We rent out carton-packing cells to firms with seasonal peaks. We need a six-axis robot arm on a floor pedestal, with a gripper that picks closed cartons by their tops. Each unit is moved several times a year, works two shifts, and meets operators who run it into its end stops. Cardboard dust and damp wiping are normal, indoors at 5 to 40 °C. Our depots have a hoist and ordinary fitters.

We expect to take 1,000 units a year. This is a middle-priced machine: running cost counts as much as purchase cost. The maker is a machine builder that cuts and grinds its own gears and buys castings. Its tooling money covers foundry patterns and one large plastics mould.

The controller stands in its own cabinet and supplies 400 V servo power and 24 V. The cell has air at 6 bar.

| Need | Target or limit |
|---|---|
| Load at the flange, gripper included | 10 kg |
| Centre of that load | up to 150 mm ahead of the flange, 80 mm off its axis |
| Reach, vertical axis to wrist centre | 1,450 mm |
| Height of carton tops | about 950 mm above the floor |
| Smallest carton top | 320 × 200 mm |
| Swing about the vertical | 180° each way |
| Speed, first three axes / wrist axes | 160 / 350 °/s |
| Return to a taught point | within 0.1 mm |
| Pedestal's footing, without cable ducts | 1.1 × 1.1 m at most |
| Mass, arm and pedestal | 650 kg at most |
| Sealing | IP54 |
| Gear life | 20,000 h |
| Changing a worn wrist at the depot | 4 h at most |
| Tool flange | ISO 9409-1-40-4-M6 |

---

**What the load asks of each joint**

The worst static case is the arm stretched level. I split the reach into 150 mm from the vertical axis to the shoulder, 700 mm of lower arm and 600 mm of forearm. The flange lies 65 mm beyond the wrist centre, so the load's centre can be 215 mm from it.

I estimate the lower and upper arms at 44 kg each and the wrist at 7 kg. About the shoulder, the load gives 10 × 9.81 × 1.515 = 149 N m, the wrist 89, the upper arm 302 and the lower arm about 151. The sum is 691 N m. The elbow needs 80 N m for the load and 41 for the wrist. The rest of the upper arm nearly balances there, as three of its four motors sit behind the joint. Axes 4 and 5 each need up to 10 × 9.81 × 0.229 = 22.5 N m, and axis 6 needs 7.8 N m.

**Why it stands on a drum**

With the tool pointing down, the cups end 189 mm below the wrist centre. If the base stood on the floor, the shoulder would be at 486.5 mm and the wrist would have to work 652.5 mm above it. That leaves √(1,300² − 652.5²) + 150 = 1,274 mm of reach. A 625 mm pedestal puts the shoulder at 1,111.5 mm and the cups at 922 mm with the arm fully stretched.

The pedestal is a rolled drum, 650 mm across and 8 mm thick. As a closed tube it resists the twist of axis 1, and tipping in every direction. Eight gussets join it to a 950 mm square floor plate with eight M16 anchors. The 24 mm top plate is faced after welding. Two guide sleeves bring a relocated arm back to the same place.

**One lower arm, on one side**

A forked lower arm would load its bearings evenly, but the forearm would strike the fork when it folded. A single hollow arm on the right lets the upper arm pass beside it, and gives axis 3 a range of 310°. It is cast iron with 7 mm walls, thickened toward the shoulder boss. The elbow housing and neck are aluminium A356, because their weight hangs 700 mm from the shoulder.

**Gear trains the shop can cut**

Bought precision reducers would be compact, but would leave the maker's gear shop idle in a middle-priced machine. Two spur stages for a ratio near 110 would need about 147 teeth on the output wheel, or 368 mm at module 2.5. Three stages bring that wheel down to 190 mm.

Axes 1 and 2 each have a train of the same design: 76/14 × 68/16 × 76/16 = 109.6. With 8 N m motors and 90% efficiency they give 789 N m rated and 1,578 peak. The elbow's ratio of 108.2 gives 253 and 682 N m. Axis 4 has two stages, 56.8 to 1, and gives 41 N m.

The spur gears are 16MnCr5, case hardened and ground. At 28 spur gears an arm, hobbing is the natural process. Gear centres are fixed, so each mesh gets its own pinion or idler, picked to leave 0.04 mm of play.

Ten M10 screws join each main hub to its link. At about 46 kN each, friction carries 10 × 46 × 0.15 × 0.042 = 2.9 kN m, well above the peak.

The hubs run in taper roller bearings with load centres only 73 mm apart. Stretched out, the arm tips axis 1 with about 846 N m, which puts 11.6 kN on each bearing. That is the price of a low gearbox.

**Keeping motors out of the wrist**

Two 1.8 kg motors at the wrist would add about 29 N m at the shoulder compared with a place behind the elbow, and would widen the wrist. I put them behind the elbow and drive two concentric shafts by belts. Bevel and spur gears in the fork finish the ratios of 46.1 and 51.2. Motor 5 must also carry the moment of axis 6, 28.9 N m in all. A 0.6 N m motor would give only 25, so it is one of 0.8 N m, which gives 33; its drive limits the peak to 41 to suit the belt. Axis 6 gets 12 N m with its motor current limited to suit the mitre gears. The wrist axes are coupled, so the controller must correct one for another.

**A full circle with a hard stop**

The stop arm on the frame is 60 mm wide and the pin 26 mm. With a fixed pin, travel would end at 159° each way. I let the pin slide 23° each way on a curved foot, so it meets a polyurethane block at 182°. I estimate 430 J at full speed, absorbed in 26 mm under 26 kN; this must be tested. Axes 2, 3 and 5 have polyurethane dampers, whose blows must be tested too, and for axes 3 and 5 first worked out.

**Wires through turning joints**

The main harness rises through the 45 mm bore of axis 1, runs inside the lower arm and crosses axis 3 through its hub. The wires lie loose there, none over 2 mm thick. Clipped at mid travel, axis 1 twists them 180° over 0.27 m, or 667° a metre, against the 900° they bear. Air hoses and the vacuum switch's lead run outside, where the cell builder can change them.

**Picking by the top**

Side clamps would need room between packed cartons. Four 35 mm suction cups at 70 kPa hold 4 × 962 mm² × 0.07 = 270 N, against 98 N for the whole load. They stand in a row 287 mm long. An ejector on the tool makes the vacuum from the cell's air. The air enters at its side, as a fitting on its end would stand 8 mm beyond the cup lips and strike the carton. In a full swing the load pulls sideways with 10 × 3.14² × 1.45 = 143 N, but friction holds only 0.5 × (270 − 98) = 86 N. Larger cups must be sized for that, for an emergency stop and for the vacuum measured on leaking board, with twofold safety, and may crowd a small carton.

**Castings, sheet and the one mould**

Sand casting suits 1,000 sets a year and hollow, ribbed cases. It asks for 1.5° of draft and 3 mm of stock on machined faces. The one plastics mould makes the ABS elbow cover, whose double-curved hood would be slow to fabricate. Brackets, ducts and small plates are laser-cut sheet. Motors, bearings, seals, belts, valves and cups are bought.

**Building and opening it**

The frame is filled with both main gear trains and closed, then gets its motors and the base. The lower arm follows. The upper arm is built aside with its tube, shafts and motors, and bolted on complete. The wrist comes next, then the harness and covers.

Each gear case has a filling plug; the mitre gears in the tilt housing are packed with grease. Three bearings of axis 1 lie above the oil and have grease nipples. Four M6 screws, reached from the front, hold the wrist. For the hoist the frame has an M12 thread; an eye there bears 340 kg upright, against the arm's 250. Its balanced pose must be worked out.

**Check against the brief**

- Load and its centre: met. With the tool level and the load offset to one side along axis 5, motor 5 carries the moments of both axes 5 and 6, as they are coupled: 21.1 + 7.8 = 28.9 N m against 33 rated. That takes 28.9 / (0.9 × 46.1) = 0.70 of the motor's 0.8 N m. Axis 2 uses 691 of 789. Cycle times are to be tested. The cup lips lie 124 mm ahead of the flange, so a tall, heavy carton passes the 150 mm; the buyer must give heights and masses.
- Reach: met by the arm, 1,450 mm; missed with the hoses connected. Stretching takes axis 3 to −90°, but they stop it at −60°, which leaves √(700² + 600² + 2 × 700 × 600 × cos 30°) + 150 = 1,406 mm, so they need longer loops. Carton height: met; at 950 mm the wrist is 28 mm above the shoulder and loses under 1 mm of reach.
- Carton top: length met with these cups, 287 mm on 320, and to be checked with the larger ones. Width: the cups meet a 200 mm wide carton first. The ejector beside them ends 30 + 20 + 62 = 112 mm from the flange, 12 mm behind the cup lips. Whether the bellows draw in further than that is to be tested, with the larger cups too.
- Swing: met by the joint, 180° each way. With the air conduit connected, missed: it runs from the floor straight to the lower arm and winds round the column as the arm turns. From the pose drawn, 81° off mid swing, the arm can turn 261° one way; round the drum that takes 261/360 × π × 0.65 = 1.5 m, more than its slack, so it needs a take-up loop.
- Speed: met by gearing. The main motors' rated speed of 2,984 rpm gives 163°/s, and the drives are set for 180. The wrist axes are set for 385 to 460°/s, one at a time. Motor 6 also turns with axes 4 and 5: at 350°/s on all three it can need (700 × 51.2 + 350 × 4) / 6 = 6,207 rpm, against 3,979 rated. It must be a faster one, or the controller must slow them; full speed on all three together is then to be tested.
- Return to a point: missed when it is approached from either side. Gear play on axis 1 is about 2 arcmin, or over 0.8 mm at full reach. Approached always from one side, to be tested: the controller ends each move slowly that way, which costs cycle time.
- Footing: met, 950 mm square.
- Mass: met, about 520 kg, of which the pedestal is 270.
- IP54, gear life and work at 5 to 40 °C: to be tested. The belt and gears of axis 5 must first be recalculated for their life at 28.9 N m.
- Wrist change: to be tested. The bevel gears are lapped in pairs, so two pinions on the arm must go with the wrist, and a ground plate sets their depth.
- Tool flange: met, four M6 on a 40 mm circle, a 25 mm pilot and a 6 mm dowel hole.
- Cost: not costed.

Two more limits remain. The outside hoses follow axis 3 only from −60° to +65° and must be unplugged beyond that. A torn hose drops the carton, so while they are connected the controller keeps axis 3 in that range. Lost air or 24 V can drop it too, so the gripper needs a vacuum reserve with a non-return valve. The controller must also keep axes 4 to 6, which the hoses cross too, within limits still to be found by trial. The gripper clears the wrist only to about 80° of axis 5 when its long side faces the wrist, so turned that way it cannot point straight down from a level forearm.

Not yet in the model that follows:

- Needed before its release: larger cups, the vacuum reserve, longer hose loops, the limits on axes 4 to 6, the conduit's loop, a faster motor 6 or a limit on its speed, and whatever the new sums for the belt and gears of axis 5 ask for.

design.py (build123d, millimetres) builds the pieces and their assembly, and ends with product, the parts list, where each made piece names the folder of its shop programs. Its other words: bodies: what moves as one, the first standing still; joins: how the copies of a body hold; joints: a tree, each at 0 in the pose drawn; stops: copies that meet at the end of a range; couples: gears, screws, belts and cables; followers: pushed along until they touch; cables: drawn only; order: each copy with the way it comes from, and how far; show: about six seconds of the product at work; stands: false if it is held, hung or bolted down; mounted: what a wall, door or bench holds; pushed: stays until it is moved on; yearly: how many are made in a year; spec: the ratings, loads, sizes and flows of such a product; drives: what moves each axis; tools: tool points with their payload; harnesses: wires and cables with their ends, holds and runs, cut to length; tolerances: datums, sizes and fits that matter, by piece. Part 1 of 6:

FILE: design.py
"""Six-axis industrial arm, 10 kg at 1.45 m, on a welded pedestal.

Links are built in their own frames: x forward, y to the arm's left, z up, with the arm at its zero marks.
"""
import functools
import math
from bisect import bisect
from collections import defaultdict, namedtuple
from itertools import accumulate
from types import SimpleNamespace as Sizes

from build123d import *


Mesh = namedtuple("Mesh", "module pinion wheel")  # a pair of gears
Teeth = namedtuple("Teeth", "module count shift start end")
Round = namedtuple("Round", "outside inside teeth", defaults=((), None))  # steps of (diameter, length) from z = 0 up
Bevel = namedtuple("Bevel", "mesh pinion face root hub bore")  # root: its radius at the toe; hub, bore: (radius, level) below the apex, rising
Ring = namedtuple("Ring", "bore outside width")  # a bearing, seal or shim
Cut = namedtuple("Cut", "name how axis top floor d spots cored", defaults=(0,))  # machined from level top to level floor


def polar(radius, angle, about=(0, 0)):
    return about[0] + radius * math.cos(math.radians(angle)), about[1] + radius * math.sin(math.radians(angle))


def bolt_circle(diameter, count, first=0, about=(0, 0)):
    return [polar(diameter / 2, first + 360 * k / count, about) for k in range(count)]


def oblong(u0, u1, v0, v1, r):
    """An outline is a list of circles (u, v, radius), anticlockwise, joined by tangents; a negative radius is hollow."""
    return [(u1 - r, v1 - r, r), (u0 + r, v1 - r, r), (u0 + r, v0 + r, r), (u1 - r, v0 + r, r)]


def square(spot, side, r, turn=0):
    return [(*p, r) for p in bolt_circle((side - 2 * r) * math.sqrt(2), 4, 45 + turn, spot)]


def sector(inner, outer, half, r, back=0):
    """Part of a ring, even about x. Its ends lie so far back from the rays at that angle."""
    ends = [(*polar(radius, half - math.degrees(math.asin((back + r) / radius))), r) for radius in (outer - r + 0.02, inner + r + 0.02)]
    return [(0, 0, outer), *ends, (0, 0, -inner), *((u, -v, r) for u, v, r in ends[::-1])]


def blend(a, b, r):
    """The hollow between two neighbouring circles of an outline."""
    far, to_a, to_b = math.dist(a[:2], b[:2]), a[2] + r + 0.2, b[2] + r + 0.2
    way = math.atan2(b[1] - a[1], b[0] - a[0]) - math.acos((far ** 2 + to_a ** 2 - to_b ** 2) / (2 * far * to_a))
    return (*polar(to_a, math.degrees(way), a), -r)


def normals(circles):
    """The way that each straight of an outline looks, in degrees."""
    return [math.degrees(math.atan2(b[1] - a[1], b[0] - a[0]) - math.acos((a[2] - b[2]) / math.dist(a[:2], b[:2]))) for a, b in zip(circles, circles[1:] + circles[:1])]


def set_in(circles, insets, radii):
    """The outline with each straight moved inward, and other corner radii."""
    ways, out = [polar(1, angle) for angle in normals(circles)], []
    for k, ((u, v, r), new) in enumerate(zip(circles, radii)):
        (a, b), (c, d), e, f = ways[k - 1], ways[k], r - new - insets[k - 1], r - new - insets[k]
        out.append((u + (e * d - b * f) / (a * d - b * c), v + (a * f - e * c) / (a * d - b * c), new))
    return out


def apart(mesh):
    return mesh.module * (mesh.pinion + mesh.wheel) / 2


def train(meshes, ways, about=(0, 0)):
    """The shafts of a spur train, from the output to the motor."""
    return list(accumulate(zip(meshes, ways), lambda spot, step: polar(apart(step[0]), step[1], spot), initial=about))


def ratio(*meshes):
    return math.prod(m.wheel / m.pinion for m in meshes)


def tip(module, count, shift):
    return module * (count + 2 + 2 * shift)


def tight(d, strain):
    return round(d * (1 + strain), 3)


def wheel(mesh, width, bore, boss=(), recess=()):
    outside = [(tip(mesh.module, mesh.wheel, -SHIFT), width), *boss]
    seat = sum(length for _, length in outside) - sum(length for _, length in recess)
    return Round(outside, [*recess, (bore, seat)], Teeth(mesh.module, mesh.wheel, -SHIFT, 0, width))


def geared_shaft(module, count, width, below=(), above=(), inside=()):
    start = sum(length for _, length in below)
    return Round([*below, (tip(module, count, SHIFT), width), *above], inside, Teeth(module, count, SHIFT, start, start + width))


# ---------------------------------------------------------------- axes
SHOULDER_X, SHOULDER_Z, ARM, FOREARM, FLANGE_X = 150, 486.5, 700, 600, 65
HEADING = 118  # of the base on the pedestal
POSE = (-81, 0, 20, 0, 70, 0)  # from the zero marks
RANGES = ((-180, 180), (-90, 150), (-245, 65), (-200, 200), (-115, 115), (-400, 400))
SPEEDS = (180, 180, 185, 385, 400, 460)

# ---------------------------------------------------------------- shop standards
CENTRE = [(0, 0)]
DRAFT, STOCK, LEAD_IN = 1.5, 3, 0.5
BACK_CHAMFER = Sizes(length=1, angle=30)  # leads an O-ring into the far end of a bore
TENON = 5.5  # a cast ring by which a lid is first gripped
SHIFT, PRESSURE_ANGLE, BEVEL_ANGLE = 0.3, 25, 20  # profile shift in modules
# Spur flanks are ground after hardening, true to their seats within 0.012. The centres are fixed: each mesh has a pinion or idler of its own,
# picked by its measure over pins to suit the gauged case. Run-out takes 0.011 of a mesh's play, and warm gears or a cold case 0.015 at most.
BACKLASH = 0.04  # of a mesh; axis 1 loses 2 arcmin when it reverses, so a point repeats within 0.05 mm only when it is neared the same way
# A wheel at 140 C, below its temper, goes onto a shaft out of liquid nitrogen (0.33% together); a frozen pinion into a motor's shaft end at 80 C (0.26%).
SNUG, SHRUNK = 0.025, 0.09  # interference of small shafts and of output wheels
WHEEL_FIT, SHANK_FIT = 0.002, 0.0015  # of the other wheels and of the motors' pinions, as a share of the seat
ALLOY_FIT = 0.05  # a taper bearing's seat in aluminium is so much under size: it grips up to 85 C
CUP_SLIDE = 0.03  # the load stands still on the shimmed cups of axes 1 and 2, so their lids slide over them (G7)
GASKET_T, FOAM_T, OIL_GASKET_T, NITRILE_T = 2, 3, 0.4, 0.5  # gaskets as fitted and as cut; they are drawn as cut
SEAT, TAPER_SEAT, RUBBER_FIT = 0.008, 0.015, 0.2  # interference of ball bearings (k5, N7), of taper bearings (m5, N6) and of seals and caps, drawn on those
PITCH = {3: 0.5, 4: 0.7, 5: 0.8, 6: 1, 8: 1.25, 10: 1.5, 12: 1.75, 16: 2, 55: 1.5}
CLEAR = {3: 3.4, 4: 4.5, 5: 5.5, 6: 6.6, 8: 9, 10: 11, 16: 18}
CAP_HEAD = {3: (5.5, 2.5), 4: (7, 3), 5: (8.5, 4), 6: (10, 5), 8: (13, 6), 10: (16, 8)}  # ISO 4762: head, key
SUNK_HEAD = {3: (6.72, 2), 8: (17.92, 5)}  # ISO 10642: head, key
MARK_W = 3  # a notch on either side of each joint: the two are in line at the axis's zero
BUTTON_HEAD = {4: (7.6, 2.2, 2.5), 5: (9.5, 2.75, 3), 6: (10.5, 3.3, 4)}  # ISO 7380: head, height, key

# ---------------------------------------------------------------- pedestal
PLATE, PLATE_T, PLATE_HOLE = 950, 20, 480
DRUM_D, DRUM_T, PEDESTAL_H = 650, 8, 625
TOP_T, TOP_HOLE = 24, 200  # faced after welding
TOP_EDGE = 6
GUSSET = [(0, 0), (145, 0), (145, 25), (35, 220), (0, 220)]
GUSSETS = 8
ANCHORS = [(sx * a, sy * b) for a, b in ((400, 235), (235, 400)) for sx in (1, -1) for sy in (1, -1)]
DUCT = Sizes(w=100, h=50, wall=1.5, lip=12, corner=(750, -525), front=565, side=950, hole=8, holes=(190, 440, 690), hole_z=20)
DUCT_LID_W = DUCT.w + 4 * DUCT.wall
CHANNELS = {"Front duct": (DUCT.front, 1, DUCT.w, DUCT.h, ()), "Side duct": (DUCT.side, -1, DUCT.w, DUCT.h, DUCT.holes),
            "Front duct lid": (DUCT.front, -1, DUCT_LID_W, DUCT.lip, ()), "Side duct lid": (DUCT.side, 1, DUCT_LID_W, DUCT.lip, ())}
DUCT_MOUTH = (DUCT.corner[0] - DUCT.front, DUCT.corner[1])

# ---------------------------------------------------------------- bought units
BEARINGS = {"32922": Ring(110, 150, 25), "32919": Ring(95, 130, 23), "32912": Ring(60, 85, 17), "30203": Ring(17, 40, 13.25),
            "30202": Ring(15, 35, 11.75), "3806": Ring(30, 42, 10), "3200": Ring(10, 30, 14),
            "6905": Ring(25, 42, 9), "6904": Ring(20, 37, 9), "6901": Ring(12, 24, 6), "6806": Ring(30, 42, 7),
            "608": Ring(8, 22, 7), "688": Ring(8, 16, 5)}
NEEDLE_BEARING_BORE = 10  # shaft diameter, inside the needles
NEEDLE_BEARING_OD = 14  # outside diameter, once pressed in
NEEDLE_BEARING_L = 10  # width
NEEDLE_BEARING_NEEDLE = 1.5  # needle diameter
NEEDLE_BEARING_N = 18  # needles
NEEDLE_BEARING_WALL = 0.5  # cup wall
SEALS = {110: Ring(110, 130, 10), 105: Ring(105, 120, 7), 72: Ring(72, 85, 8), 70: Ring(70, 90, 10), 60: Ring(60, 75, 8), 20: Ring(20, 35, 7)}
LIP_SEALS = {35: Ring(35, 42, 4), 8: Ring(8, 14, 4)}
V_RINGS = {135: Ring(150, 168, 12.8), 99: Ring(110, 128, 12.8), 85: Ring(95, 113, 11)}  # as stretched on their seats, at their free width
V_FITTED = {135: 10.5, 99: 10.5, 85: 9}  # from the shoulder that backs each ring to its counterface
CAPS = {180: 12, 120: 12, 68: 8, 45: 7, 24: 4}
# Shims come in steps of 0.02. Each stack is gauged from the joint face, and its shim goes in last, under the lid.
SHIM, PINION_SHIMS = Ring(138, 149.8, 1), {"30203": Ring(17.1, 24, 0.5), "30202": Ring(15.1, 21, 0.5)}
SPACERS = {"Gasket stop 4": Ring(4.3, 7, GASKET_T), "Gasket stop 6": Ring(6.4, 10, GASKET_T), "Cover sleeve": Ring(6.2, 8, 5),
           "Tilt shaft spacer": Ring(20.1, 25, 0.5), "Turn shaft spacer": Ring(8.1, 10, 2), "Bevel wheel shim": Ring(8.1, 14, 0.5), "Bevel pinion shim": Ring(8.1, 10, 0.5),
           "Turn bearing spacer": Ring(14, 15.9, 25),  # between the outer rings of the turn shaft's two front bearings
           "Main pinion sleeve": Ring(21.1, 25, 38.5), "Elbow pinion sleeve": Ring(16.1, 20, 26.5)}  # these two back a bearing's cone from the pinion's teeth
DOWEL_D, DOWEL_L = 6, 16
PINS = {"Damper pin": (20, 45), "Idler pin": (10, 30), "Stop arm pin": (16, 36)}  # ISO 8734
HUB_PIN_OUT = 8  # in the link
# A lid has one round dowel and one diamond pin; a hub or wrist wheel is centred by its pilot, and both its pins are diamond pins. Diameter, length, head
DIAMOND_PINS = {"Diamond dowel": (DOWEL_D, DOWEL_L, DOWEL_L / 2), "Hub pin": (10, 20, HUB_PIN_OUT), "Wheel pin": (4, 12, 6)}
DIAMOND_LAND, DIAMOND_PLAY, DIAMOND_NECK = 20, 0.008, 1  # half the angle of a land; the head is g6; the grinding relief under it
PIN_FIT = 0.02  # a hole that must keep its pin is so much under size
BUFFER, BUFFER_SEAT = Ring(20, 40, 22), 25
SHOULDER_DAMPER = Sizes(d=63, h=40, stud=10, stud_l=20)
GREASE_RING_T, NIPPLE = 0.3, Sizes(d=6, deep=5.5, flats=7, body=3, head=6.5)  # DIN 71412 A
KEYS, KEY_L = {8: (2, 1.2, 1), 20: (3, 1.8, 1.4)}, 10  # DIN 6885 A by shaft: side, depth in shaft and in hub; the hollow shaft takes a small one
# Servo motors: the flange face is z = 0, the shaft points to -z.
BIG_MOTOR = Sizes(side=110, length=280, flange=10, cap=70, circle=116, screw=8, pilot=85, o_ring=79.5, shaft=24, reach=22, socket=12, grams=10500)
ELBOW_MOTOR = Sizes(side=86, length=195, flange=8, cap=50, circle=96, screw=6, pilot=80, o_ring=74.5, shaft=19, reach=19, socket=10, grams=4800)
ROLL_MOTOR = Sizes(side=60, length=145, flange=6, cap=40, circle=68, screw=5, pilot=46, o_ring=41, shaft=14, reach=14, socket=8, grams=1800)
BELT_MOTOR = Sizes(side=60, length=145, flange=6, cap=40, circle=68, screw=5, pilot=46, o_ring=0, shaft=8, reach=41, socket=0, grams=1800)
PILOT_H, SHANK_L = 6, 16
TERMINAL_BOX = Sizes(d=78, z=112, out=110)  # the round box on the side of motors 1 and 2

# ---------------------------------------------------------------- spur gearboxes of axes 1 to 3
# Levels run along the axis from the hub's bolting face toward the motor.
# Flank pressure of the output and middle stages: 1130 MPa at most at rated torque, 1600 at the peak.
MAIN = Sizes(name="Main", meshes=(Mesh(2.5, 14, 76), Mesh(1.5, 16, 68), Mesh(1.25, 16, 76)), bearing="32922", small="30203", journal=13, under=0,
             lip=16, seal=19, lid=59, wheels=(61, 99, 121), floor=132, motor_face=158, motor=BIG_MOTOR, bore=45, circle=84, pins=92, screw=10, grip=22, thread=21)
ELBOW = Sizes(name="Elbow", meshes=(Mesh(2, 14, 78), Mesh(1.25, 15, 63), Mesh(1, 16, 74)), bearing="32919", small="30202", journal=11, under=ALLOY_FIT / 2,
              lip=15, seal=17, lid=51, wheels=(53, 79, 96), floor=105, motor_face=127, motor=ELBOW_MOTOR, bore=38, circle=53, pins=76, screw=8, grip=14, thread=18)
# The backs of the hub's two cups. Axes 1 and 2: face to face, shimmed; axis 3: back to back, set by a nut. The load centres lie 73 apart in both.
MAIN.cups, ELBOW.cups = (35, 149), (47, 83)
ELBOW.boss, ELBOW.nut, ELBOW.wall = 79, 100, 113
HUB_SCREWS = 10  # class 12.9, M10 at 79 N m and M8 at 40: friction holds 3000 and 1200 N m, and two pins clock the link
CARRIER_D, CARRIER_FIT = 134, 0.1  # the seal carrier's seat in the elbow lid, and its interference
CUP_RELIEF = 1.5  # behind a pinion's bearing: room for its cage, for grease and for a puller
ROUNDS = {
    "Main hub": Round([(110, 60), (120, 4), (90 + SHRUNK, 34), (70, 34), (60, 26)], [(MAIN.bore, MAIN.motor_face)]),
    "Main output wheel": wheel(MAIN.meshes[0], 36, 90, recess=[(122, 3)]),
    "Main output pinion": geared_shaft(*MAIN.meshes[0][:2], 38, [(17, 13.5), (24, 1.5)], [(tight(27, WHEEL_FIT), 21), (24, 12), (17, 13)]),
    "Main middle wheel": wheel(MAIN.meshes[1], 20, 27),
    "Main middle pinion": geared_shaft(*MAIN.meshes[1][:2], 23, [(17, 14), (21, 38)], [(tight(20, WHEEL_FIT), 10.5), (17, 13.5)]),
    "Main first wheel": wheel(MAIN.meshes[2], 9, 20, boss=[(26, 2)]),
    "Main motor pinion": geared_shaft(*MAIN.meshes[2][:2], 12, above=[(16, 4), (tight(BIG_MOTOR.socket, SHANK_FIT), SHANK_L)]),
    "Elbow hub": Round([(95, 18), (105, 6), (95, 29), (75 + SHRUNK, 25), (60, 20), (55, 13)], [(ELBOW.bore, 81), (44, 30)]),
    "Elbow output wheel": wheel(ELBOW.meshes[0], 24, 75),
    "Elbow output pinion": geared_shaft(*ELBOW.meshes[0][:2], 26, [(15, 11.5), (20.5, 1.5)], [(tight(21, WHEEL_FIT), 16), (20, 10), (15, 11)]),
    "Elbow middle wheel": wheel(ELBOW.meshes[1], 15, 21),
    "Elbow middle pinion": geared_shaft(*ELBOW.meshes[1][:2], 18, [(15, 12), (16, 26)], [(tight(16, WHEEL_FIT), 8.5), (15, 11.5)]),
    "Elbow first wheel": wheel(ELBOW.meshes[2], 7, 16, boss=[(22, 2)]),
    "Elbow motor pinion": geared_shaft(*ELBOW.meshes[2][:2], 10, above=[(13, 3), (tight(ELBOW_MOTOR.socket, SHANK_FIT), SHANK_L)]),
    "Elbow nut": Round([(72, 11)], [(55, 11)]),  # M55 x 1.5, locked and sealed with compound; a seal runs on its outside
    "Seal carrier": Round([(CARRIER_D + CARRIER_FIT, 13)], [(98, 2), SEALS[105][1:], (128, 4)]),  # relieved behind the seal, round the bearing's cage
}
NUT_HOLES = Cut("holes for the pin spanner", "blind", "Z", 11, 6, 4, bolt_circle(63.5, 4))


def zero_mark(axis, top, floor, start, end):
    return Cut("zero mark", "notch", axis, top, floor, MARK_W, [start, end])


def hub_pins(box, about=(0, 0)):
    return bolt_circle(box.pins, 2, 90, about)


def hub_pin_cut(box, axis, face, about=(0, 0)):
    """In the link."""
    return Cut("hub pins", "ream", axis, face, face - HUB_PIN_OUT - 0.5, DIAMOND_PINS["Hub pin"][0], hub_pins(box, about))


def hub_cuts(box):
    d, length, head = DIAMOND_PINS["Hub pin"]
    return [Cut("link screws", "tap", "Z", 0, box.thread, box.screw, bolt_circle(box.circle, HUB_SCREWS)), Cut("pin holes", "ream", "Z", 0, length - head, d - PIN_FIT, hub_pins(box))]


def motor_screws(motor, spot=(0, 0), turn=0):
    return bolt_circle(motor.circle, 4, 45 + turn, spot)


def pinion_cuts(box, axis, face, into, shafts, under=0, ring=0):
    _, d, width = BEARINGS[box.small]
    floor = face + into * (width + ring)
    return [Cut("pinion bearing seats", "seat", axis, face, floor, d - under, shafts[1:3]),
            Cut("reliefs behind the cups", "bore", axis, floor, floor + into * CUP_RELIEF, d - 6, shafts[1:3])]


def case_cuts(box, axis, zero, shafts, turn, ring=0):
    """The seats in the half of a gearbox that carries the motor."""
    motor, floor, face = box.motor, zero + box.floor, zero + box.motor_face
    return [*pinion_cuts(box, axis, floor, 1, shafts, box.under, ring),
            Cut("way for the motor pinion", "bore", axis, floor, face - PILOT_H, motor.shaft + 4, shafts[3:]),
            Cut("motor pilot", "seat", axis, face, face - PILOT_H - 0.5, motor.pilot, shafts[3:]),
            Cut("motor screws", "tap", axis, face, face - 2 * motor.screw - 2, motor.screw, motor_screws(motor, shafts[3], turn))]


def main_hub_cuts(axis, zero, spot, outside, ring=0):
    return [Cut("hub bearing seat", "seat", axis, zero + MAIN.floor, zero + MAIN.cups[1] + ring, BEARINGS["32912"].outside, [spot]),
            Cut("hub seal seat", "seat", axis, zero + MAIN.cups[1] + ring, outside, SEALS[60].outside, [spot])]


def main_lid_cuts(axis, zero, shafts):
    """The seats in the other half of axes 1 and 2."""
    return [Cut("hub bearing seat", "ground", axis, zero + MAIN.lid, zero + MAIN.cups[0] - SHIM.width, BEARINGS[MAIN.bearing].outside + CUP_SLIDE, shafts[:1], 100),
            *pinion_cuts(MAIN, axis, zero + MAIN.lid, -1, shafts)]


def dowel_cut(axis, face, into, spots, under=0):
    return Cut("dowel holes", "ream", axis, face, face + into * (DOWEL_L / 2 + 0.5), DOWEL_D - under, spots)


# ---------------------------------------------------------------- base
HUB1_Z, BASE_GAP, BASE_WALL = 150, 5, 8
SKIRT = [(0, BASE_GAP), (232, BASE_GAP), (218, 96, 16), (184, 132, 16), (82, 146, 4), (78, 166), (0, 166)]
SKIRT_ROOM = [(0, 13), (222, 13, 6), (209, 86, 10), (176, 114, 10), (84, 125), (0, 125)]
FEET, FOOT_R, FOOT_W, FOOT_H, FOOT_POCKET, BOLT_R = (0, 120, 240), 268, 96, 35, 62, 236
BASE_BOLTS = [polar(BOLT_R, a) for a in FEET]
GUIDE_SLEEVE, GUIDE_SUNK, GUIDES = Ring(17, 25, 14), 5, BASE_BOLTS[1:]  # round the two rear bolts
BOX_X, BOX_FRONT, BOX_W, BOX_H, BOX_LAND = -285, -110, 310, 192, 22
CROWN_BOSSES = [polar(162, a) for a in range(-120, 121, 15)]
OPTION_HOLES = [(0, 197), (0, -197)]  # for stops that narrow the range of axis 1
KEYPAD = Sizes(spot=(-228, 62), w=66, l=112, t=2, window=(48, 84), screws=[(0, 49), (0, -49)], posts=[(u, v) for u in (-17, 17) for v in (-34, 34)],
               buttons=[(u, v) for u in (-9, 9) for v in (-17, 0, 17)], board=(44, 78), drop=12, sockets=[(0, 33), (0, -33.5)])
KEYPAD_Z, KEYPAD_SCREWS = BOX_H - 2, [(KEYPAD.spot[0] + u, KEYPAD.spot[1] + v) for u, v in KEYPAD.screws]
COVER_W, COVER_Z, COVER_DEPTH, COVER_WALL, COVER_FLANGE, GASKET_T = 300, (10, 188), 98, 5, 8, 2
COVER_SCREWS = [(y, z) for y in (-138, 138) for z in (22, 176)]
BASE_CLIP, BASE_CLIP_Z, CLIP_POST = (-62, -14), 127, 60
BASE_EARTH, BASE_EARTH_Z = (-56, 30), 112
# The stop pin runs on its foot in a track round axis 1, under the heads of the ring screws, and meets a buffer when the axis is at 182 degrees.
# That takes 430 J in 26 mm under 26 kN, and fills its pocket only at 29 mm; the foot's heel then lifts the plate with 13 kN
STOP_R, STOP_Z, STOP_D, STOP_TOP, STOP_SUNK, STOP_SLOT_W = 120, 140, 26, 167.5, 30, 38
STOP_PLAY, STOP_STROKE, STOP_BUFFER_AT = 23, 14, 63  # degrees
STOP_BUFFER, STOP_BUFFER_R, STOP_FLOOR = (30, 85, 25), 118.7, STOP_Z - STOP_SUNK
STOP_TRACK = sector(STOP_R - STOP_SLOT_W / 2, STOP_R + STOP_SLOT_W / 2, STOP_BUFFER_AT + 3, 10.5)
STOP_POCKETS = [[(*polar(v, at + 90, polar(STOP_BUFFER_R + u, at)), r) for u, v, r in oblong(-STOP_SLOT_W / 2, STOP_SLOT_W / 2, -STOP_BUFFER[1] / 2, STOP_BUFFER[1] / 2, 6.5)]
                for at in (-STOP_BUFFER_AT, STOP_BUFFER_AT)]
STOP_PAD = sector(84, 153, 92, 12)  # under the crown: it walls in the track and backs both buffers
STOP_FOOT = sector(STOP_R - STOP_SLOT_W / 2 + 0.3, STOP_R + STOP_SLOT_W / 2 - 0.3, STOP_BUFFER_AT - STOP_PLAY, 2, STOP_BUFFER[1] / 2)  # its ends meet the buffers square
STOP_FOOT_H, STOP_PLATE_T = STOP_SUNK - 0.3, 10
STOP_PLATE = [sector(83, 148, 86, 10), sector(110, 158, 23, 10)]
STOP_PLATE_SCREWS = [polar(93, a) for a in (-75, -45, -18, 0, 18, 45, 75)] + [polar(147, a) for a in (-16, 0, 16)]
TOP_PLATE_CUTS = [Cut("top", "face", "Z", TOP_T + 1, TOP_T, 40, [[(0, 0, DRUM_D / 2)]]),
                  Cut("edge", "round", "Z", TOP_T, TOP_T - TOP_EDGE, DRUM_D, CENTRE),
                  Cut("guide sleeve seats", "seat", "Z", TOP_T, TOP_T - GUIDE_SUNK, GUIDE_SLEEVE.outside - PIN_FIT, GUIDES)]
BASE_CUTS = [
    Cut("feet", "face", "Z", -STOCK, 0, 40, [[(*polar(215, a), 82)] for a in FEET]),
    Cut("cap seat", "seat", "Z", BASE_GAP, 22, 180, CENTRE, 170),
    Cut("guide sleeve seats", "seat", "Z", 0, GUIDE_SLEEVE.width - GUIDE_SUNK + 0.5, GUIDE_SLEEVE.outside + PIN_FIT, GUIDES),
    Cut("face under the hub screws", "bore", "Z", 122, HUB1_Z - MAIN.grip, 104, CENTRE),
    Cut("face for the clip post", "spot", "Z", 122, BASE_CLIP_Z, 16, [BASE_CLIP]),
    Cut("clip post", "tap", "Z", BASE_CLIP_Z, BASE_CLIP_Z + 10, 5, [BASE_CLIP]),
    Cut("face for the earth screw", "spot", "Z", BASE_EARTH_Z - STOCK, BASE_EARTH_Z, 16, [BASE_EARTH]),
    Cut("earth screw", "tap", "Z", BASE_EARTH_Z, BASE_EARTH_Z + 10, 5, [BASE_EARTH]),
    Cut("collar", "face", "Z", 166, 163, 40, [[(0, 0, 82)]]),
    Cut("V-ring seat", "spigot", "Z", 166, HUB1_Z + MAIN.lip - V_FITTED[135], V_RINGS[135].bore, CENTRE),
    Cut("hub pilot", "seat", "Z", 163, HUB1_Z, 110, CENTRE),
    Cut("way for the harness", "bore", "Z", HUB1_Z, 124, 50, CENTRE),
    Cut("hub screws", "drill", "Z", HUB1_Z, 124, CLEAR[MAIN.screw], bolt_circle(MAIN.circle, HUB_SCREWS)),
    hub_pin_cut(MAIN, "Z", HUB1_Z),
    Cut("bolt faces", "spot", "Z", FOOT_H + 6, FOOT_H, 38, BASE_BOLTS),
    Cut("bolt holes", "drill", "Z", FOOT_H, 0, CLEAR[16], BASE_BOLTS),
    *(Cut("seat of the stop plate", "track", "Z", STOP_Z + 7, STOP_Z, 20, [(u, v, r + 0.5) for u, v, r in part]) for part in STOP_PLATE),
    Cut("stop track", "track", "Z", STOP_Z, STOP_FLOOR, 20, STOP_TRACK),
    *(Cut("buffer pocket", "pocket", "Z", STOP_Z, STOP_FLOOR, 12, pocket) for pocket in STOP_POCKETS),
    Cut("stop plate screws", "tap", "Z", STOP_Z, STOP_Z - 17, 8, STOP_PLATE_SCREWS),
    zero_mark("Z", BOX_H, BOX_H - 2, (-170, 0), (-190, 0)),
    Cut("option holes", "spot", "Z", 136, 106, 24, OPTION_HOLES),
    Cut("keypad face", "pocket", "Z", BOX_H + 1, KEYPAD_Z, 10, oblong(KEYPAD.spot[0] - 35, KEYPAD.spot[0] + 35, KEYPAD.spot[1] - 58, KEYPAD.spot[1] + 58, 10)),
    Cut("keypad window", "pocket", "Z", KEYPAD_Z, BOX_H - 14, 10, oblong(*(s + way * w / 2 for s, w in zip(KEYPAD.spot, KEYPAD.window) for way in (-1, 1)), 5.5)),
    Cut("keypad screws", "tap through", "Z", KEYPAD_Z, BOX_H - 10, 4, KEYPAD_SCREWS),
    Cut("cover face", "face", "X", BOX_X - 6, BOX_X, 40, [oblong(-160, 160, -10, 196, 4)]),
    Cut("cover screws", "tap", "X", BOX_X, BOX_X + 12, 6, COVER_SCREWS),
]
COVER_FRONT = BOX_X - GASKET_T
COVER_BACK = COVER_FRONT - COVER_DEPTH
POWER_SPOT, SIGNAL_SPOT, BATTERY_SPOT, BOARD_SPOT, EARTH_SPOT = (0, 88), (-92, 72), (92, 72), (0, 146), (-52, 36)
EARTH_BAR, EARTH_WAYS, EARTH_PITCH = (88, 10, 8), 8, 7.5
EARTH_SCREWS = [(EARTH_SPOT[0] + u, EARTH_SPOT[1]) for u in (-38, 38)]
POWER_SCREWS = [(POWER_SPOT[0] + u, POWER_SPOT[1] + v) for u in (-41.5, 41.5) for v in (-16, 16)]  # heavy-duty housing, size 10 B
BOARD_SIZE, BOARD_X = (190, 56), COVER_BACK + 14
BOARD_HOLES, BOARD_SOCKETS = [(u, v) for u in (-90, 0, 90) for v in (-23, 23)], [(-18, -14), (18, -14), (-72, -14), (74, -14)]
BOARD_SCREWS = [(BOARD_SPOT[0] + u, BOARD_SPOT[1] + v) for u, v in BOARD_HOLES]
BATTERY_SCREWS = [(BATTERY_SPOT[0], BATTERY_SPOT[1] + v) for v in (-33, 33)]
BASE_COVER_CUTS = [
    Cut("joint face", "face", "X", COVER_FRONT + STOCK, COVER_FRONT, 40, [oblong(-152, 152, 8, 190, 4)]),
    Cut("posts", "spot", "X", BOARD_X + STOCK, BOARD_X, 14, BOARD_SCREWS + BATTERY_SCREWS + EARTH_SCREWS),
    Cut("earth screws", "tap", "X", BOARD_X, BOARD_X - 8.5, 5, EARTH_SCREWS),
    Cut("board and battery screws", "tap", "X", BOARD_X, BOARD_X - 8, 3, BOARD_SCREWS + BATTERY_SCREWS),
    Cut("cover screws", "drill", "X", COVER_FRONT, COVER_FRONT - COVER_FLANGE - 2, CLEAR[6], COVER_SCREWS),
    Cut("connector face", "face", "X", COVER_BACK - 2, COVER_BACK, 63, [oblong(-152, 152, 8, 190, 4)]),
    Cut("screw faces", "spot", "X", COVER_FRONT - COVER_FLANGE - 2, COVER_FRONT - COVER_FLANGE, 13, COVER_SCREWS),
    Cut("power socket", "pocket", "X", COVER_BACK, COVER_BACK + COVER_WALL + 1, 6, oblong(-33, 33, POWER_SPOT[1] - 18, POWER_SPOT[1] + 18, 3.5)),
    Cut("socket screws", "tap through", "X", COVER_BACK, COVER_BACK + COVER_WALL + 1, 4, POWER_SCREWS),
    Cut("signal socket", "drill", "X", COVER_BACK, COVER_BACK + COVER_WALL + 1, 20.5, [SIGNAL_SPOT]),
]

# ---------------------------------------------------------------- frame
SHOULDER = (SHOULDER_X, SHOULDER_Z)
HUB2_Y = -148
WAYS1, WAYS2 = (110, 216, 243), (254, 148, 102)  # from each shaft to the next
SHAFTS1, SHAFTS2 = train(MAIN.meshes, WAYS1), train(MAIN.meshes, WAYS2, SHOULDER)
MOTOR1_TURN, MOTOR2_TURN = 80, -90
PAN_Z, RIM_Z, DECK_Z, MOTOR1_Z = 180, 234, HUB1_Z + MAIN.floor, HUB1_Z + MAIN.motor_face
BOWL_R, RIM_R = 149, 160
LID_Y, NECK_Y, CHEEK_Y, MOTOR2_Y = HUB2_Y + MAIN.lid, -140, 24, HUB2_Y + MAIN.motor_face
NECK_R, CASE_R = 121, 131
DECK_SCREWS = [polar(145, a) for a in (22, 52, 80, 207, 232, 280, 303)] + [polar(173, 127)]
DECK_SCREW_Z = DECK_Z + 18
DECK_DOWELS = [polar(153, a) for a in (37, 196)]
DECK_JACKS = [polar(146, a) for a in (66, 220)]  # threads for the screws that push a case apart
DECK_PLUG, DECK_PLUG_Z, DECK_CLIP, DECK_CLIP_Z = polar(112, 232), DECK_Z + 26, (-22, -128), DECK_Z + 24  # a dipstick passes beside the wheel
PAN_DRAIN, PAN_DRAIN_X = (0, 210), -143  # level with the pan's floor
GROMMET, GROMMET_Z = Ring(15, SEALS[60].outside, 7), MOTOR1_Z + 9  # it shuts the way down through axis 1
LIFTING_PAD_Z = SHOULDER_Z + CASE_R + 3
LEDGE = [(6, 404, 6), (-13, 393, 6), (21, 364, 6)]  # across the back of the gear case and of its lid
RIM = [(0, 0, RIM_R), (*SHAFTS1[1], 66), (*DECK_SCREWS[-1], 13), (*SHAFTS1[2], 66), (-160, 0, 24)]
MOTOR1_PAD = [(-58, 62, 12), (-154, 72, 12), (-171, 0, 12), (-169, -28, 12), (-74, -38, 12), (-56, 0, 12)]
DOME = [(-8, 0), (3, 0.4), (12, 3), (20, 11), (26, 24), (30, 42)]  # the deck's shoulder: height over the joint, and how far it has drawn in
DOME_TOP = DECK_Z + DOME[-1][0]
# The column flares from the gear case into the deck: level, rear, front, right, left.
COLUMN = [(DECK_Z + 8, 44, 157, -84, 100), (DECK_Z + 28, 49, 166, -83, 68), (DECK_Z + 50, 54, 180, -82, 42), (DECK_Z + 80, 58, 204, -80, 26), (DECK_Z + 125, 66, 238, -70, 20)]
DECK_ROOMS = [(62, 23), (-78, 36)]  # cored under the deck: the middle of each, and half its angle
CASE2 = [(*SHOULDER, NECK_R), (*SHAFTS2[2], 71), (*SHAFTS2[1], 75)]
LID_SCREWS = ([polar(109.5, a, SHOULDER) for a in range(-60, 166, 32)] + [polar(62, a, SHAFTS2[2]) for a in (165, 225)]
              + [polar(66, a, SHAFTS2[1]) for a in (240, 300)])
LID_DOWELS = [polar(110, a, SHOULDER) for a in (-44, 148)]
LID_JACKS = [polar(109.5, -12, SHOULDER), polar(62, 195, SHAFTS2[2])]
LID_DRAIN, LID_DRAIN_Y = polar(50, 270, SHAFTS2[1]), LID_Y - 20
LEVEL_PLUG = polar(80, 50, SHOULDER)  # axis 2 is filled up to it from the motor's side, which no link covers
# Lands on the lid's two flanks meet the damper of axis 2 over its whole length
STOP_LAND, STOP_LAND_Y = [(NECK_R - 9.5, 25), (NECK_R - 9.5, 88), (65, 88)], -127  # out from axis 2, and along the flank
STOP_LANDS = [[(*polar(along, way + side * 90, polar(out, way, SHOULDER)), 10) for out, along in STOP_LAND[::side]] for way, side in zip(normals(CASE2)[::2], (1, -1))]
# The three upper bearings of axis 1 lie above the oil. They are packed with grease over a sealing ring, and each has a nipple
PINION_NIPPLES, NIPPLE_Z = [polar(12, way, spot) for way, spot in zip((290, 50), SHAFTS1[1:3])], DECK_Z + 20.5
HUB_NIPPLE_LEAN, HUB_NIPPLE_WAY = 45, 15
HUB_NIPPLE = Pos(0, SEALS[60].outside / 2, HUB1_Z + MAIN.cups[1] + 1.5) * Rot(-HUB_NIPPLE_LEAN, 0, 0) * Pos(0, 0, HUB_NIPPLE_WAY)
RING_D, RING_T, RING_SCREWS = 284, 5, bolt_circle(268, 24, 7.5)
STOP_ARM, STOP_ARM_R = (26, 60, 22), 110
STOP_SCREWS = [(-STOP_ARM_R, v) for v in (-19.5, 19.5)]
STOP_ARM_PIN, STOP_ARM_SEAT = [(-STOP_ARM_R, 0)], 16  # the pin takes the blow, and stands so deep in the pan
RIM_LUG = oblong(-179, -140, -12, 12, 4)  # it meets the optional stops, which aren't fitted
RIM_CLIPS, RIM_CLIP_Z = (245, 215), 264  # the leads of motors 1 and 2 lie round the rim
FRAME_CUTS = [
    Cut("pan face", "face", "Z", DECK_Z - 8, DECK_Z, 80, [oblong(-190, 165, -165, 180, 40)]),
    Cut("seat of motor 1", "pocket", "Z", GROMMET_Z + 1, MOTOR1_Z, 20, [(u, v, r + 3) for u, v, r in MOTOR1_PAD]),
    *main_hub_cuts("Z", HUB1_Z, SHAFTS1[0], GROMMET_Z + 3, GREASE_RING_T), *case_cuts(MAIN, "Z", HUB1_Z, SHAFTS1, MOTOR1_TURN, GREASE_RING_T),
    Cut("faces of the grease nipples", "spot", "Z", DOME_TOP + 1, NIPPLE_Z, 16, PINION_NIPPLES),
    Cut("grease nipples", "tap through", "Z", NIPPLE_Z, NIPPLE_Z - 6, NIPPLE.d, PINION_NIPPLES),
    Cut("jacking threads", "tap through", "Z", DECK_Z, DECK_Z + 25, 8, DECK_JACKS),
    dowel_cut("Z", DECK_Z, 1, DECK_DOWELS, PIN_FIT),
    Cut("faces of the pan screws", "spot", "Z", DECK_Z + 52, DECK_SCREW_Z, 20, DECK_SCREWS),
    Cut("pan screws", "drill", "Z", DECK_SCREW_Z, DECK_Z, CLEAR[10], DECK_SCREWS),
    Cut("face of the oil plug", "spot", "Z", DECK_PLUG_Z + 8, DECK_PLUG_Z, 18, [DECK_PLUG]),
    Cut("oil plug", "tap", "Z", DECK_Z, DECK_PLUG_Z + 1, 10, [DECK_PLUG]),
    Cut("face of the clip", "pocket", "Z", DECK_CLIP_Z + 6, DECK_CLIP_Z, 10, oblong(DECK_CLIP[0] - 10, DECK_CLIP[0] + 28, DECK_CLIP[1] - 9, DECK_CLIP[1] + 9, 5.5)),
    Cut("clip screw", "tap", "Z", DECK_CLIP_Z, DECK_CLIP_Z - 10, 5, [DECK_CLIP]),
    Cut("lid face", "pocket", "Y", LID_Y - STOCK - 1, LID_Y, 20, [(u, v, r + more) for (u, v, r), more in zip(CASE2, (3, 17, 3))]),
    Cut("seat of motor 2", "pocket", "Y", MOTOR2_Y + STOCK + 1, MOTOR2_Y, 20, square(SHAFTS2[3], 120, 12)),
    *main_hub_cuts("Y", HUB2_Y, SHOULDER, MOTOR2_Y + STOCK + 1), *case_cuts(MAIN, "Y", HUB2_Y, SHAFTS2, MOTOR2_TURN),
    Cut("lid screws", "tap", "Y", LID_Y, LID_Y + 17, 8, LID_SCREWS),
    dowel_cut("Y", LID_Y, 1, LID_DOWELS, PIN_FIT),
    Cut("face of the level plug", "spot", "Y", MOTOR2_Y + STOCK + 1, MOTOR2_Y, 20, [LEVEL_PLUG]),
    Cut("way for the oil", "drill", "Y", MOTOR2_Y, HUB2_Y + MAIN.floor - 1, 8.5, [LEVEL_PLUG]),
    Cut("level plug", "tap", "Y", MOTOR2_Y, MOTOR2_Y - 12, 10, [LEVEL_PLUG]),
]
HUB_NIPPLE_CUTS = [Cut("face of the grease nipple", "spot", "Z", 22, 0, 11, CENTRE), Cut("grease nipple", "tap", "Z", 0, -6.5, NIPPLE.d, CENTRE),
                   Cut("way for the grease", "drill", "Z", 0, -HUB_NIPPLE_WAY - 2, 3, CENTRE)]
LIFTING_THREAD = Cut("thread for a lifting eye", "tap", "Z", LIFTING_PAD_Z, LIFTING_PAD_Z - 22, 12, [(SHOULDER_X, -20)])
PAN_CUTS = [
    Cut("ring face", "face", "Z", PAN_Z - STOCK, PAN_Z, 80, [[(0, 0, BOWL_R)]]),
    Cut("ring pilot", "seat", "Z", PAN_Z, PAN_Z + 5, 140, CENTRE),
    Cut("ring screws", "tap", "Z", PAN_Z, PAN_Z + 9, 6, RING_SCREWS),
    Cut("stop arm screws", "tap", "Z", PAN_Z, PAN_Z + 17, 10, STOP_SCREWS),
    Cut("stop arm pin", "seat", "Z", PAN_Z, PAN_Z + STOP_ARM_SEAT, PINS["Stop arm pin"][0] - PIN_FIT, STOP_ARM_PIN),
    Cut("joint face", "face", "Z", DECK_Z + STOCK, DECK_Z, 80, [oblong(-190, 165, -165, 180, 40)]),
    *main_lid_cuts("Z", HUB1_Z, SHAFTS1),
    Cut("pan screws", "tap", "Z", DECK_Z, DECK_Z - 19, 10, DECK_SCREWS),
    dowel_cut("Z", DECK_Z, -1, DECK_DOWELS),
    Cut("face of the drain plug", "spot", "X", -BOWL_R, PAN_DRAIN_X, 18, [PAN_DRAIN]),
    Cut("drain channel", "spot", "X", PAN_DRAIN_X, PAN_DRAIN_X + 26, 8.5, [PAN_DRAIN]),
    Cut("drain plug", "tap through", "X", PAN_DRAIN_X, PAN_DRAIN_X + 19, 10, [PAN_DRAIN]),
    zero_mark("X", -145, -141.5, (0, PAN_Z - 2), (0, PAN_Z + 12)),
]
PAN_HOLES = Cut("knock-out holes", "drill", "Z", DECK_Z + STOCK, RIM_Z - 1, 5, DECK_DOWELS)
RIM_CLIP_HOLE = Cut("clip screws", "tap", "Z", 0, -10, 5, CENTRE)
SHOULDER_LID_CUTS = [
    Cut("joint face", "face", "Y", LID_Y + STOCK, LID_Y, 80, [[(u, v, r + more) for (u, v, r), more in zip(CASE2, (2, 16, 2))]]),
    *main_lid_cuts("Y", HUB2_Y, SHAFTS2),
    Cut("hub seal seat", "seat", "Y", HUB2_Y + MAIN.cups[0] - SHIM.width, HUB2_Y + MAIN.seal, SEALS[110].outside, [SHOULDER], 100),
    Cut("way for the hub", "bore", "Y", HUB2_Y + MAIN.seal, HUB2_Y + MAIN.lip - 1, SEALS[110].bore + 3, [SHOULDER], 100),
    Cut("V-ring face", "bore", "Y", NECK_Y - TENON, HUB2_Y + MAIN.lip, V_RINGS[99].outside + 8, [SHOULDER], 100),
    Cut("jacking threads", "tap", "Y", LID_Y, LID_Y - 16, 8, LID_JACKS),
    Cut("lid screws", "drill", "Y", LID_Y, LID_Y - 16, CLEAR[8], LID_SCREWS),
    dowel_cut("Y", LID_Y, -1, LID_DOWELS),
    Cut("counterbores", "spot", "Y", NECK_Y - 1, LID_Y - 15, 14, LID_SCREWS + LID_JACKS),
    Cut("face of the drain plug", "spot", "Y", NECK_Y - 1, LID_DRAIN_Y, 18, [LID_DRAIN]),
    Cut("drain plug", "tap", "Y", LID_Y, LID_DRAIN_Y - 1, 10, [LID_DRAIN]),
    zero_mark("Y", NECK_Y, NECK_Y + 3, polar(NECK_R + 2, 180, SHOULDER), polar(NECK_R - 10, 180, SHOULDER)),
]
ROUNDS["Seal ring"] = Round([(184, 9), (RING_D, RING_T), (139.95, 3)], [(113, 3), (SEALS[110].outside, 14)])
SEAL_RING_CUTS = [Cut("ring screws", "drill", "Z", 9 + RING_T, 9, CLEAR[6], RING_SCREWS), Cut("stop arm screws", "drill", "Z", 9 + RING_T, 9, CLEAR[10], STOP_SCREWS),
                  Cut("stop arm pin", "drill", "Z", 9 + RING_T, 9, PINS["Stop arm pin"][0] + 0.5, STOP_ARM_PIN)]
STOP_ARM_CUTS = [Cut(name, how, "Z", top, top - STOP_ARM[2] / 2, d, [(0, v) for _, v in STOP_SCREWS])
                 for name, how, top, d in (("counterbores", "spot", STOP_ARM[2], 17), ("screws", "drill", STOP_ARM[2] / 2, CLEAR[10]))]
STOP_ARM_CUTS.append(Cut("pin hole", "seat", "Z", STOP_ARM[2], -0.5, PINS["Stop arm pin"][0], CENTRE))

# ---------------------------------------------------------------- lower arm: x along it from axis 2, y as on the frame
ARM_ROWS = [(-116, -200, -147, -116, 116, 5, 0), (24, -220, -147, -116, 116, 5, 0), (70, -220, -147, -100, 100, 4.5, 0), (128, -217, -144, -82, 82, 4, 0),
            (168, -215, -126, -76, 76, 3.5, 0), (212, -213, -96, -73, 73, 3.5, 0), (300, -213, -96, -70, 70, 3.5, 0), (400, -212, -106, -68, 68, 3.5, 0),
            (522, -211, -106, -66, 66, 3.5, 0), (560, -210, -130, -66, 66, 4, 0), (630, -208, -134, -72, 72, 4.5, 0), (694, -206, -135, -78, 78, 5, 0),
            (778, -206, -135, -78, 78, 5, 0)]
ARM_ENDS = dict(start=116, end=78)
ARM_WALL = 7
SHOULDER_CONE = Sizes(r=140, y=-146, taper=15)  # inside, the wall thickens toward the shoulder's boss
HUB3_Y, ARM_CAP_Y = -136, (-223, -209)
SHOULDER_FACE_Y, ELBOW_FACE_Y = HUB2_Y + MAIN.lip - V_FITTED[99], HUB3_Y + ELBOW.lip - V_FITTED[85]
# The dampers meet the lids a few degrees past the ranges of axes 2 and 3. That of axis 2 is solid and lies in a bored cradle, which takes the blow off its stud:
# 320 J crush it 22 mm under 29 kN, and no metal meets
DAMPER2, DAMPER2_Y, CRADLE, CRADLE_Y = (168, 0), -130, (195, 0), -95
DAMPER3, DAMPER3_Y = (ARM - 122, 0), -128
ARM_CLIP, ARM_CLIP_Y, ARM_TIE, ARM_TIE_Y = (130, 0), -245, (388, 0), -223
ARM_ENTRY, ARM_ENTRY_Y, ARM_GROMMET = (205, 0), -216, Ring(12, 50, 7)  # it seals the harness into the arm
LOOP_HOLDER, LOOP_HOLDER_Y, LOOP_POST = (580, 0), -214, 40
TIP_X, TIP_SCREWS = ARM + 82, [(-184, 0), (-156, 0)]  # a pad for the valves' bracket

ARM_CUTS = [
    Cut("shoulder face", "bore", "Y", SHOULDER_FACE_Y + 6, SHOULDER_FACE_Y, 160, CENTRE),
    Cut("shoulder pilot", "seat", "Y", SHOULDER_FACE_Y, HUB2_Y, 110, CENTRE),
    Cut("way into the hub", "bore", "Y", HUB2_Y, HUB2_Y - MAIN.grip - STOCK - 1, MAIN.bore, CENTRE),
    Cut("shoulder screws", "drill", "Y", HUB2_Y, HUB2_Y - MAIN.grip - STOCK, CLEAR[MAIN.screw], bolt_circle(MAIN.circle, HUB_SCREWS)),
    Cut("elbow face", "bore", "Y", ELBOW_FACE_Y + 6, ELBOW_FACE_Y, 130, [(ARM, 0)]),
    Cut("elbow pilot", "seat", "Y", ELBOW_FACE_Y, HUB3_Y, 95, [(ARM, 0)]),
    Cut("way for the harness", "seat", "Y", HUB3_Y, HUB3_Y - ELBOW.grip - STOCK - 1, ELBOW.bore, [(ARM, 0)]),
    Cut("elbow screws", "drill", "Y", HUB3_Y, HUB3_Y - ELBOW.grip - STOCK, CLEAR[ELBOW.screw], bolt_circle(ELBOW.circle, HUB_SCREWS, 0, (ARM, 0))),
    hub_pin_cut(MAIN, "Y", HUB2_Y), hub_pin_cut(ELBOW, "Y", HUB3_Y, (ARM, 0)),
    zero_mark("Y", -150, -156, (0, 90), (0, 110)), zero_mark("Y", -134, -138, (ARM + 69, 0), (ARM + 81, 0)),
    Cut("damper cradle", "bore", "Y", CRADLE_Y + 2, DAMPER2_Y, SHOULDER_DAMPER.d + 0.4, [DAMPER2]),
    Cut("damper stud", "tap", "Y", DAMPER2_Y, DAMPER2_Y - SHOULDER_DAMPER.stud_l - 3, SHOULDER_DAMPER.stud, [DAMPER2]),
    Cut("damper face", "bore", "Y", DAMPER3_Y + 12, DAMPER3_Y, BUFFER.outside + 8, [DAMPER3]),
    Cut("damper pin", "seat", "Y", DAMPER3_Y, DAMPER3_Y - BUFFER_SEAT - 1, BUFFER.bore - PIN_FIT, [DAMPER3]),
    Cut("face of the lower cap", "bore", "Y", ARM_CAP_Y[0] - 6, ARM_CAP_Y[0], 150, CENTRE, 110),
    Cut("lower cap seat", "seat", "Y", ARM_CAP_Y[0], ARM_CAP_Y[0] + CAPS[120], 120, CENTRE, 110),
    Cut("faces of the shoulder screws", "spot", "Y", HUB2_Y - MAIN.grip - 4, HUB2_Y - MAIN.grip, 18, bolt_circle(MAIN.circle, HUB_SCREWS)),
    Cut("face of the upper cap", "bore", "Y", ARM_CAP_Y[1] - 6, ARM_CAP_Y[1], 96, [(ARM, 0)], 58),
    Cut("upper cap seat", "seat", "Y", ARM_CAP_Y[1], ARM_CAP_Y[1] + 16, 68, [(ARM, 0)], 58),
    Cut("faces of the elbow screws", "bore", "Y", HUB3_Y - ELBOW.grip - 4, HUB3_Y - ELBOW.grip, 67, [(ARM, 0)]),
    Cut("face of the grommet", "bore", "Y", ARM_ENTRY_Y - 6, ARM_ENTRY_Y, 72, [ARM_ENTRY], 40),
    Cut("grommet seat", "seat", "Y", ARM_ENTRY_Y, ARM_ENTRY_Y + 14, ARM_GROMMET.outside, [ARM_ENTRY], 40),
    *(cut for spot, y, d in ((ARM_CLIP, ARM_CLIP_Y, 36), (ARM_TIE, ARM_TIE_Y, 22), (LOOP_HOLDER, LOOP_HOLDER_Y, 22))
      for cut in (Cut("clip face", "spot", "Y", y - 7, y, d, [spot]), Cut("clip screw", "tap", "Y", y, y + 10, 5, [spot]))),
    Cut("pad for the bracket", "pocket", "Y", -200, -140, 20, oblong(TIP_X, TIP_X + 21, -28, 28, 10.4)),
]
TIP_THREADS = Cut("bracket screws", "tap", "X", TIP_X, TIP_X - 16, 6, TIP_SCREWS)

# ---------------------------------------------------------------- upper arm: from the crossing of axes 3 and 4
WAYS3 = (242, 199, 179)
SHAFTS3 = train(ELBOW.meshes, WAYS3)
SEAM_Y, TRAY_Y, ELBOW_LID_Y, ELBOW_NECK_Y, ELBOW_WALL_Y, MOTOR3_Y = -56, -80, HUB3_Y + ELBOW.lid, -127, HUB3_Y + ELBOW.wall, HUB3_Y + ELBOW.motor_face
ELBOW_R, CASE3_WALL, TRAY_WALL = 96, 14, 7
CASE3 = [(0, 0, ELBOW_R), blend((0, 0, ELBOW_R), (*SHAFTS3[3], 48), 24), (*SHAFTS3[3], 48), (*SHAFTS3[2], 56), (*SHAFTS3[1], 59)]
DRUM_SCREWS = [polar(89.5, a) for a in range(-40, 181, 20) if a]
LOBE_SCREWS = [polar(41.5, a, SHAFTS3[3]) for a in (85, 170, 250)] + [polar(49.5, 275, SHAFTS3[2]), polar(52.5, 305, SHAFTS3[1])]
ELBOW_LID_SCREWS, ELBOW_DRUM_R = DRUM_SCREWS + LOBE_SCREWS, 92
ELBOW_DOWELS = [polar(89.5, 50), polar(89.5, 170)]
ELBOW_JACKS = [polar(89.5, -56), polar(41.5, 130, SHAFTS3[3])]
ELBOW_PLUGS = [polar(22, 180, SHAFTS3[3]), polar(36, 280, SHAFTS3[1])]
# The cover is a hood over the wrist's motors and a pod over motor 3. Each has an outline at the seam; from there each wall draws in by its skirt,
# in which the screw pockets lie, and then by its lean. The hood's top sinks only in front, by its brow. A swell carries the gear case's lobe on into the pod.
HOOD = Sizes(rim=[(101, 112, 14), (-326, 134, 20), (-338, 4, 16), (-216, -32, -20), (-120, -134, 16), (-14, -126, 40), (101, -104, 14)],
             skirts=(0, 18, 0, 0, 8, 18, 0), leans=(7.5, 7, 8, 7, 6, 6, 10.5), radii=(22, 26, 20, -20, 22, 40, 22), brow=25)
POD = Sizes(rim=[(-84, -8, 16), (-246, -4, 16), (-204, -110, 18), (-158, -152, 20), (-70, -152, 20)],
            skirts=(0, 18, 14, 18, 8), leans=(9, 9, 8, 8, 17), radii=(26, 22, 20, 20, 20), brow=0)
HOOD_Y = (98, 134)  # its left face, at the rear and in front
POD_Y, HOOD_WALL, HOOD_EDGE, SKIRT_RUN = 205, 3, 14, 22
COVER_BLENDS = (7, 12)  # round the pod and round the swell
SWELL, SWELL_TIP, SWELL_Y = [(-176, -116, 54)], [(-174, -134, 20)], 24
RIMS = (HOOD.rim, POD.rim, SWELL)
HOOD_SCREWS, EAR_R = [(-336.5, 130), (-342.5, 18), (-229, -67), (-116, -162), (54, -128), (50, 121), (-100, 131)], 8.5
POCKET_WAYS = (175, 175, 202, 270, 294, 86, 86)  # where each screw's pocket opens
WEB_Y = -66  # the housing's plate, from which the drum of axis 3 stands out
TRAY = [(-130, 119, 20), *HOOD.rim[1:3], (-150, 8, 20)]
FRONT_X, FRONT_T, REAR_X, REAR_T = 116, 16, -90, 12  # the two bulkheads
FRONT = [(68, 32, 52), (-56, 60, 28), (-56, -58, 28), (68, -30, 52)]
NECK_END = 314
NECK_ROWS = [(95, -85, 121.4, -85, 87, 3.3, 0), (152, -82, 117, -82, 84, 3, 0), (192, -70, 90, -70, 71, 2.4, 0),
             (235, -59, 62, -59, 60, 2, 0), (NECK_END + STOCK, -54, 54, -54, 54, 2, 0)]
ROLL, WAYS4 = (Mesh(1, 13, 123), Mesh(1, 12, 72)), (0, 90)  # axis 4
SHAFTS4 = train(ROLL, WAYS4)
ROLL_WHEELS, ROLL_FLOOR, TUBE_BEARINGS = (131, 119), 148, (176, 286)  # levels along x; the bearings by their shoulders
NECK_SCREWS = [polar(73.5, a) for a in range(70, 291, 55)] + [polar(51, a, SHAFTS4[1]) for a in (-52, 52)]
ROLL_ROOM = (66, 39.5, 12)
NECK_DOWELS = [polar(73.5, 150), polar(73.5, 262)]
NECK_PLUG, NECK_PLUG_Z = (136, 10), 80  # the gear room of axis 4 is filled here, and drained with the arm turned over
ROUNDS.update({
    "Roll wheel": wheel(ROLL[0], 14, 54),
    "Roll pinion": geared_shaft(*ROLL[0][:2], 19, [(8, 6), (tight(10, WHEEL_FIT), 11)], [(10.5, 2), (8, 6)]),
    "Roll first wheel": wheel(ROLL[1], 8, 10),
    "Roll motor pinion": geared_shaft(*ROLL[1][:2], 10, above=[(9.8, 4), (tight(ROLL_MOTOR.socket, SHANK_FIT), SHANK_L)]),
})
ROLL_WHEEL_CUTS = [Cut("puller threads", "tap", "Z", 14, -3, 8, bolt_circle(88, 3))]
BELT, BELT_PITCH, BELT_TEETH, BELT_WAYS = Mesh(3 / math.pi, 18, 72), 3, (92, 88), (110, 38)  # HTD 3M, axes 5 and 6
BELT_X, POST_L, MOTOR_PLATE_T = (-104, -118), 45, 5
BELT_SLOT = 2.5  # each motor shifts so far either way
# Each pulley has a slit hub, which an M3 screw draws shut (11 N m on the 20 mm shaft, 4.5 on the 8 mm ones), and a key besides. By bore: hub, place of the screw
CLAMP_HUBS, CLAMP = {8: (22, 7), 20: (35, 13.5)}, Sizes(z=10.5, slit=0.8, seat=3.5, screw=3)
POSTS, BELT_MOTOR_TURNS = [(24, 82), (-14, -42), (50, -14)], (90, 0)


def belt_span(teeth):
    small, large, span = BELT.module * BELT.pinion / 2, BELT.module * BELT.wheel / 2, 60
    for _ in range(20):
        lean = math.asin((large - small) / span)
        span = (teeth * BELT_PITCH - math.pi * (small + large) - 2 * lean * (large - small)) / (2 * math.cos(lean))
    return span


BELT_MOTORS = [polar(belt_span(teeth), way) for teeth, way in zip(BELT_TEETH, BELT_WAYS)]
LEAD_CLIP = (-160, 100)
ELBOW_CLIP = (46, -38)
# The user panel has two sockets, wired to the base: one takes the lead of the tool's vacuum switch, the other is capped.
USER = Sizes(spot=(-240, 84), size=(52, 92), t=2, window=(28, 66), port=16.2, ports=[(0, -16), (0, 16)], screws=[(u, v) for u in (-20, 20) for v in (-40, 40)])
USER_SCREWS = [(USER.spot[0] + u, USER.spot[1] + v) for u, v in USER.screws]
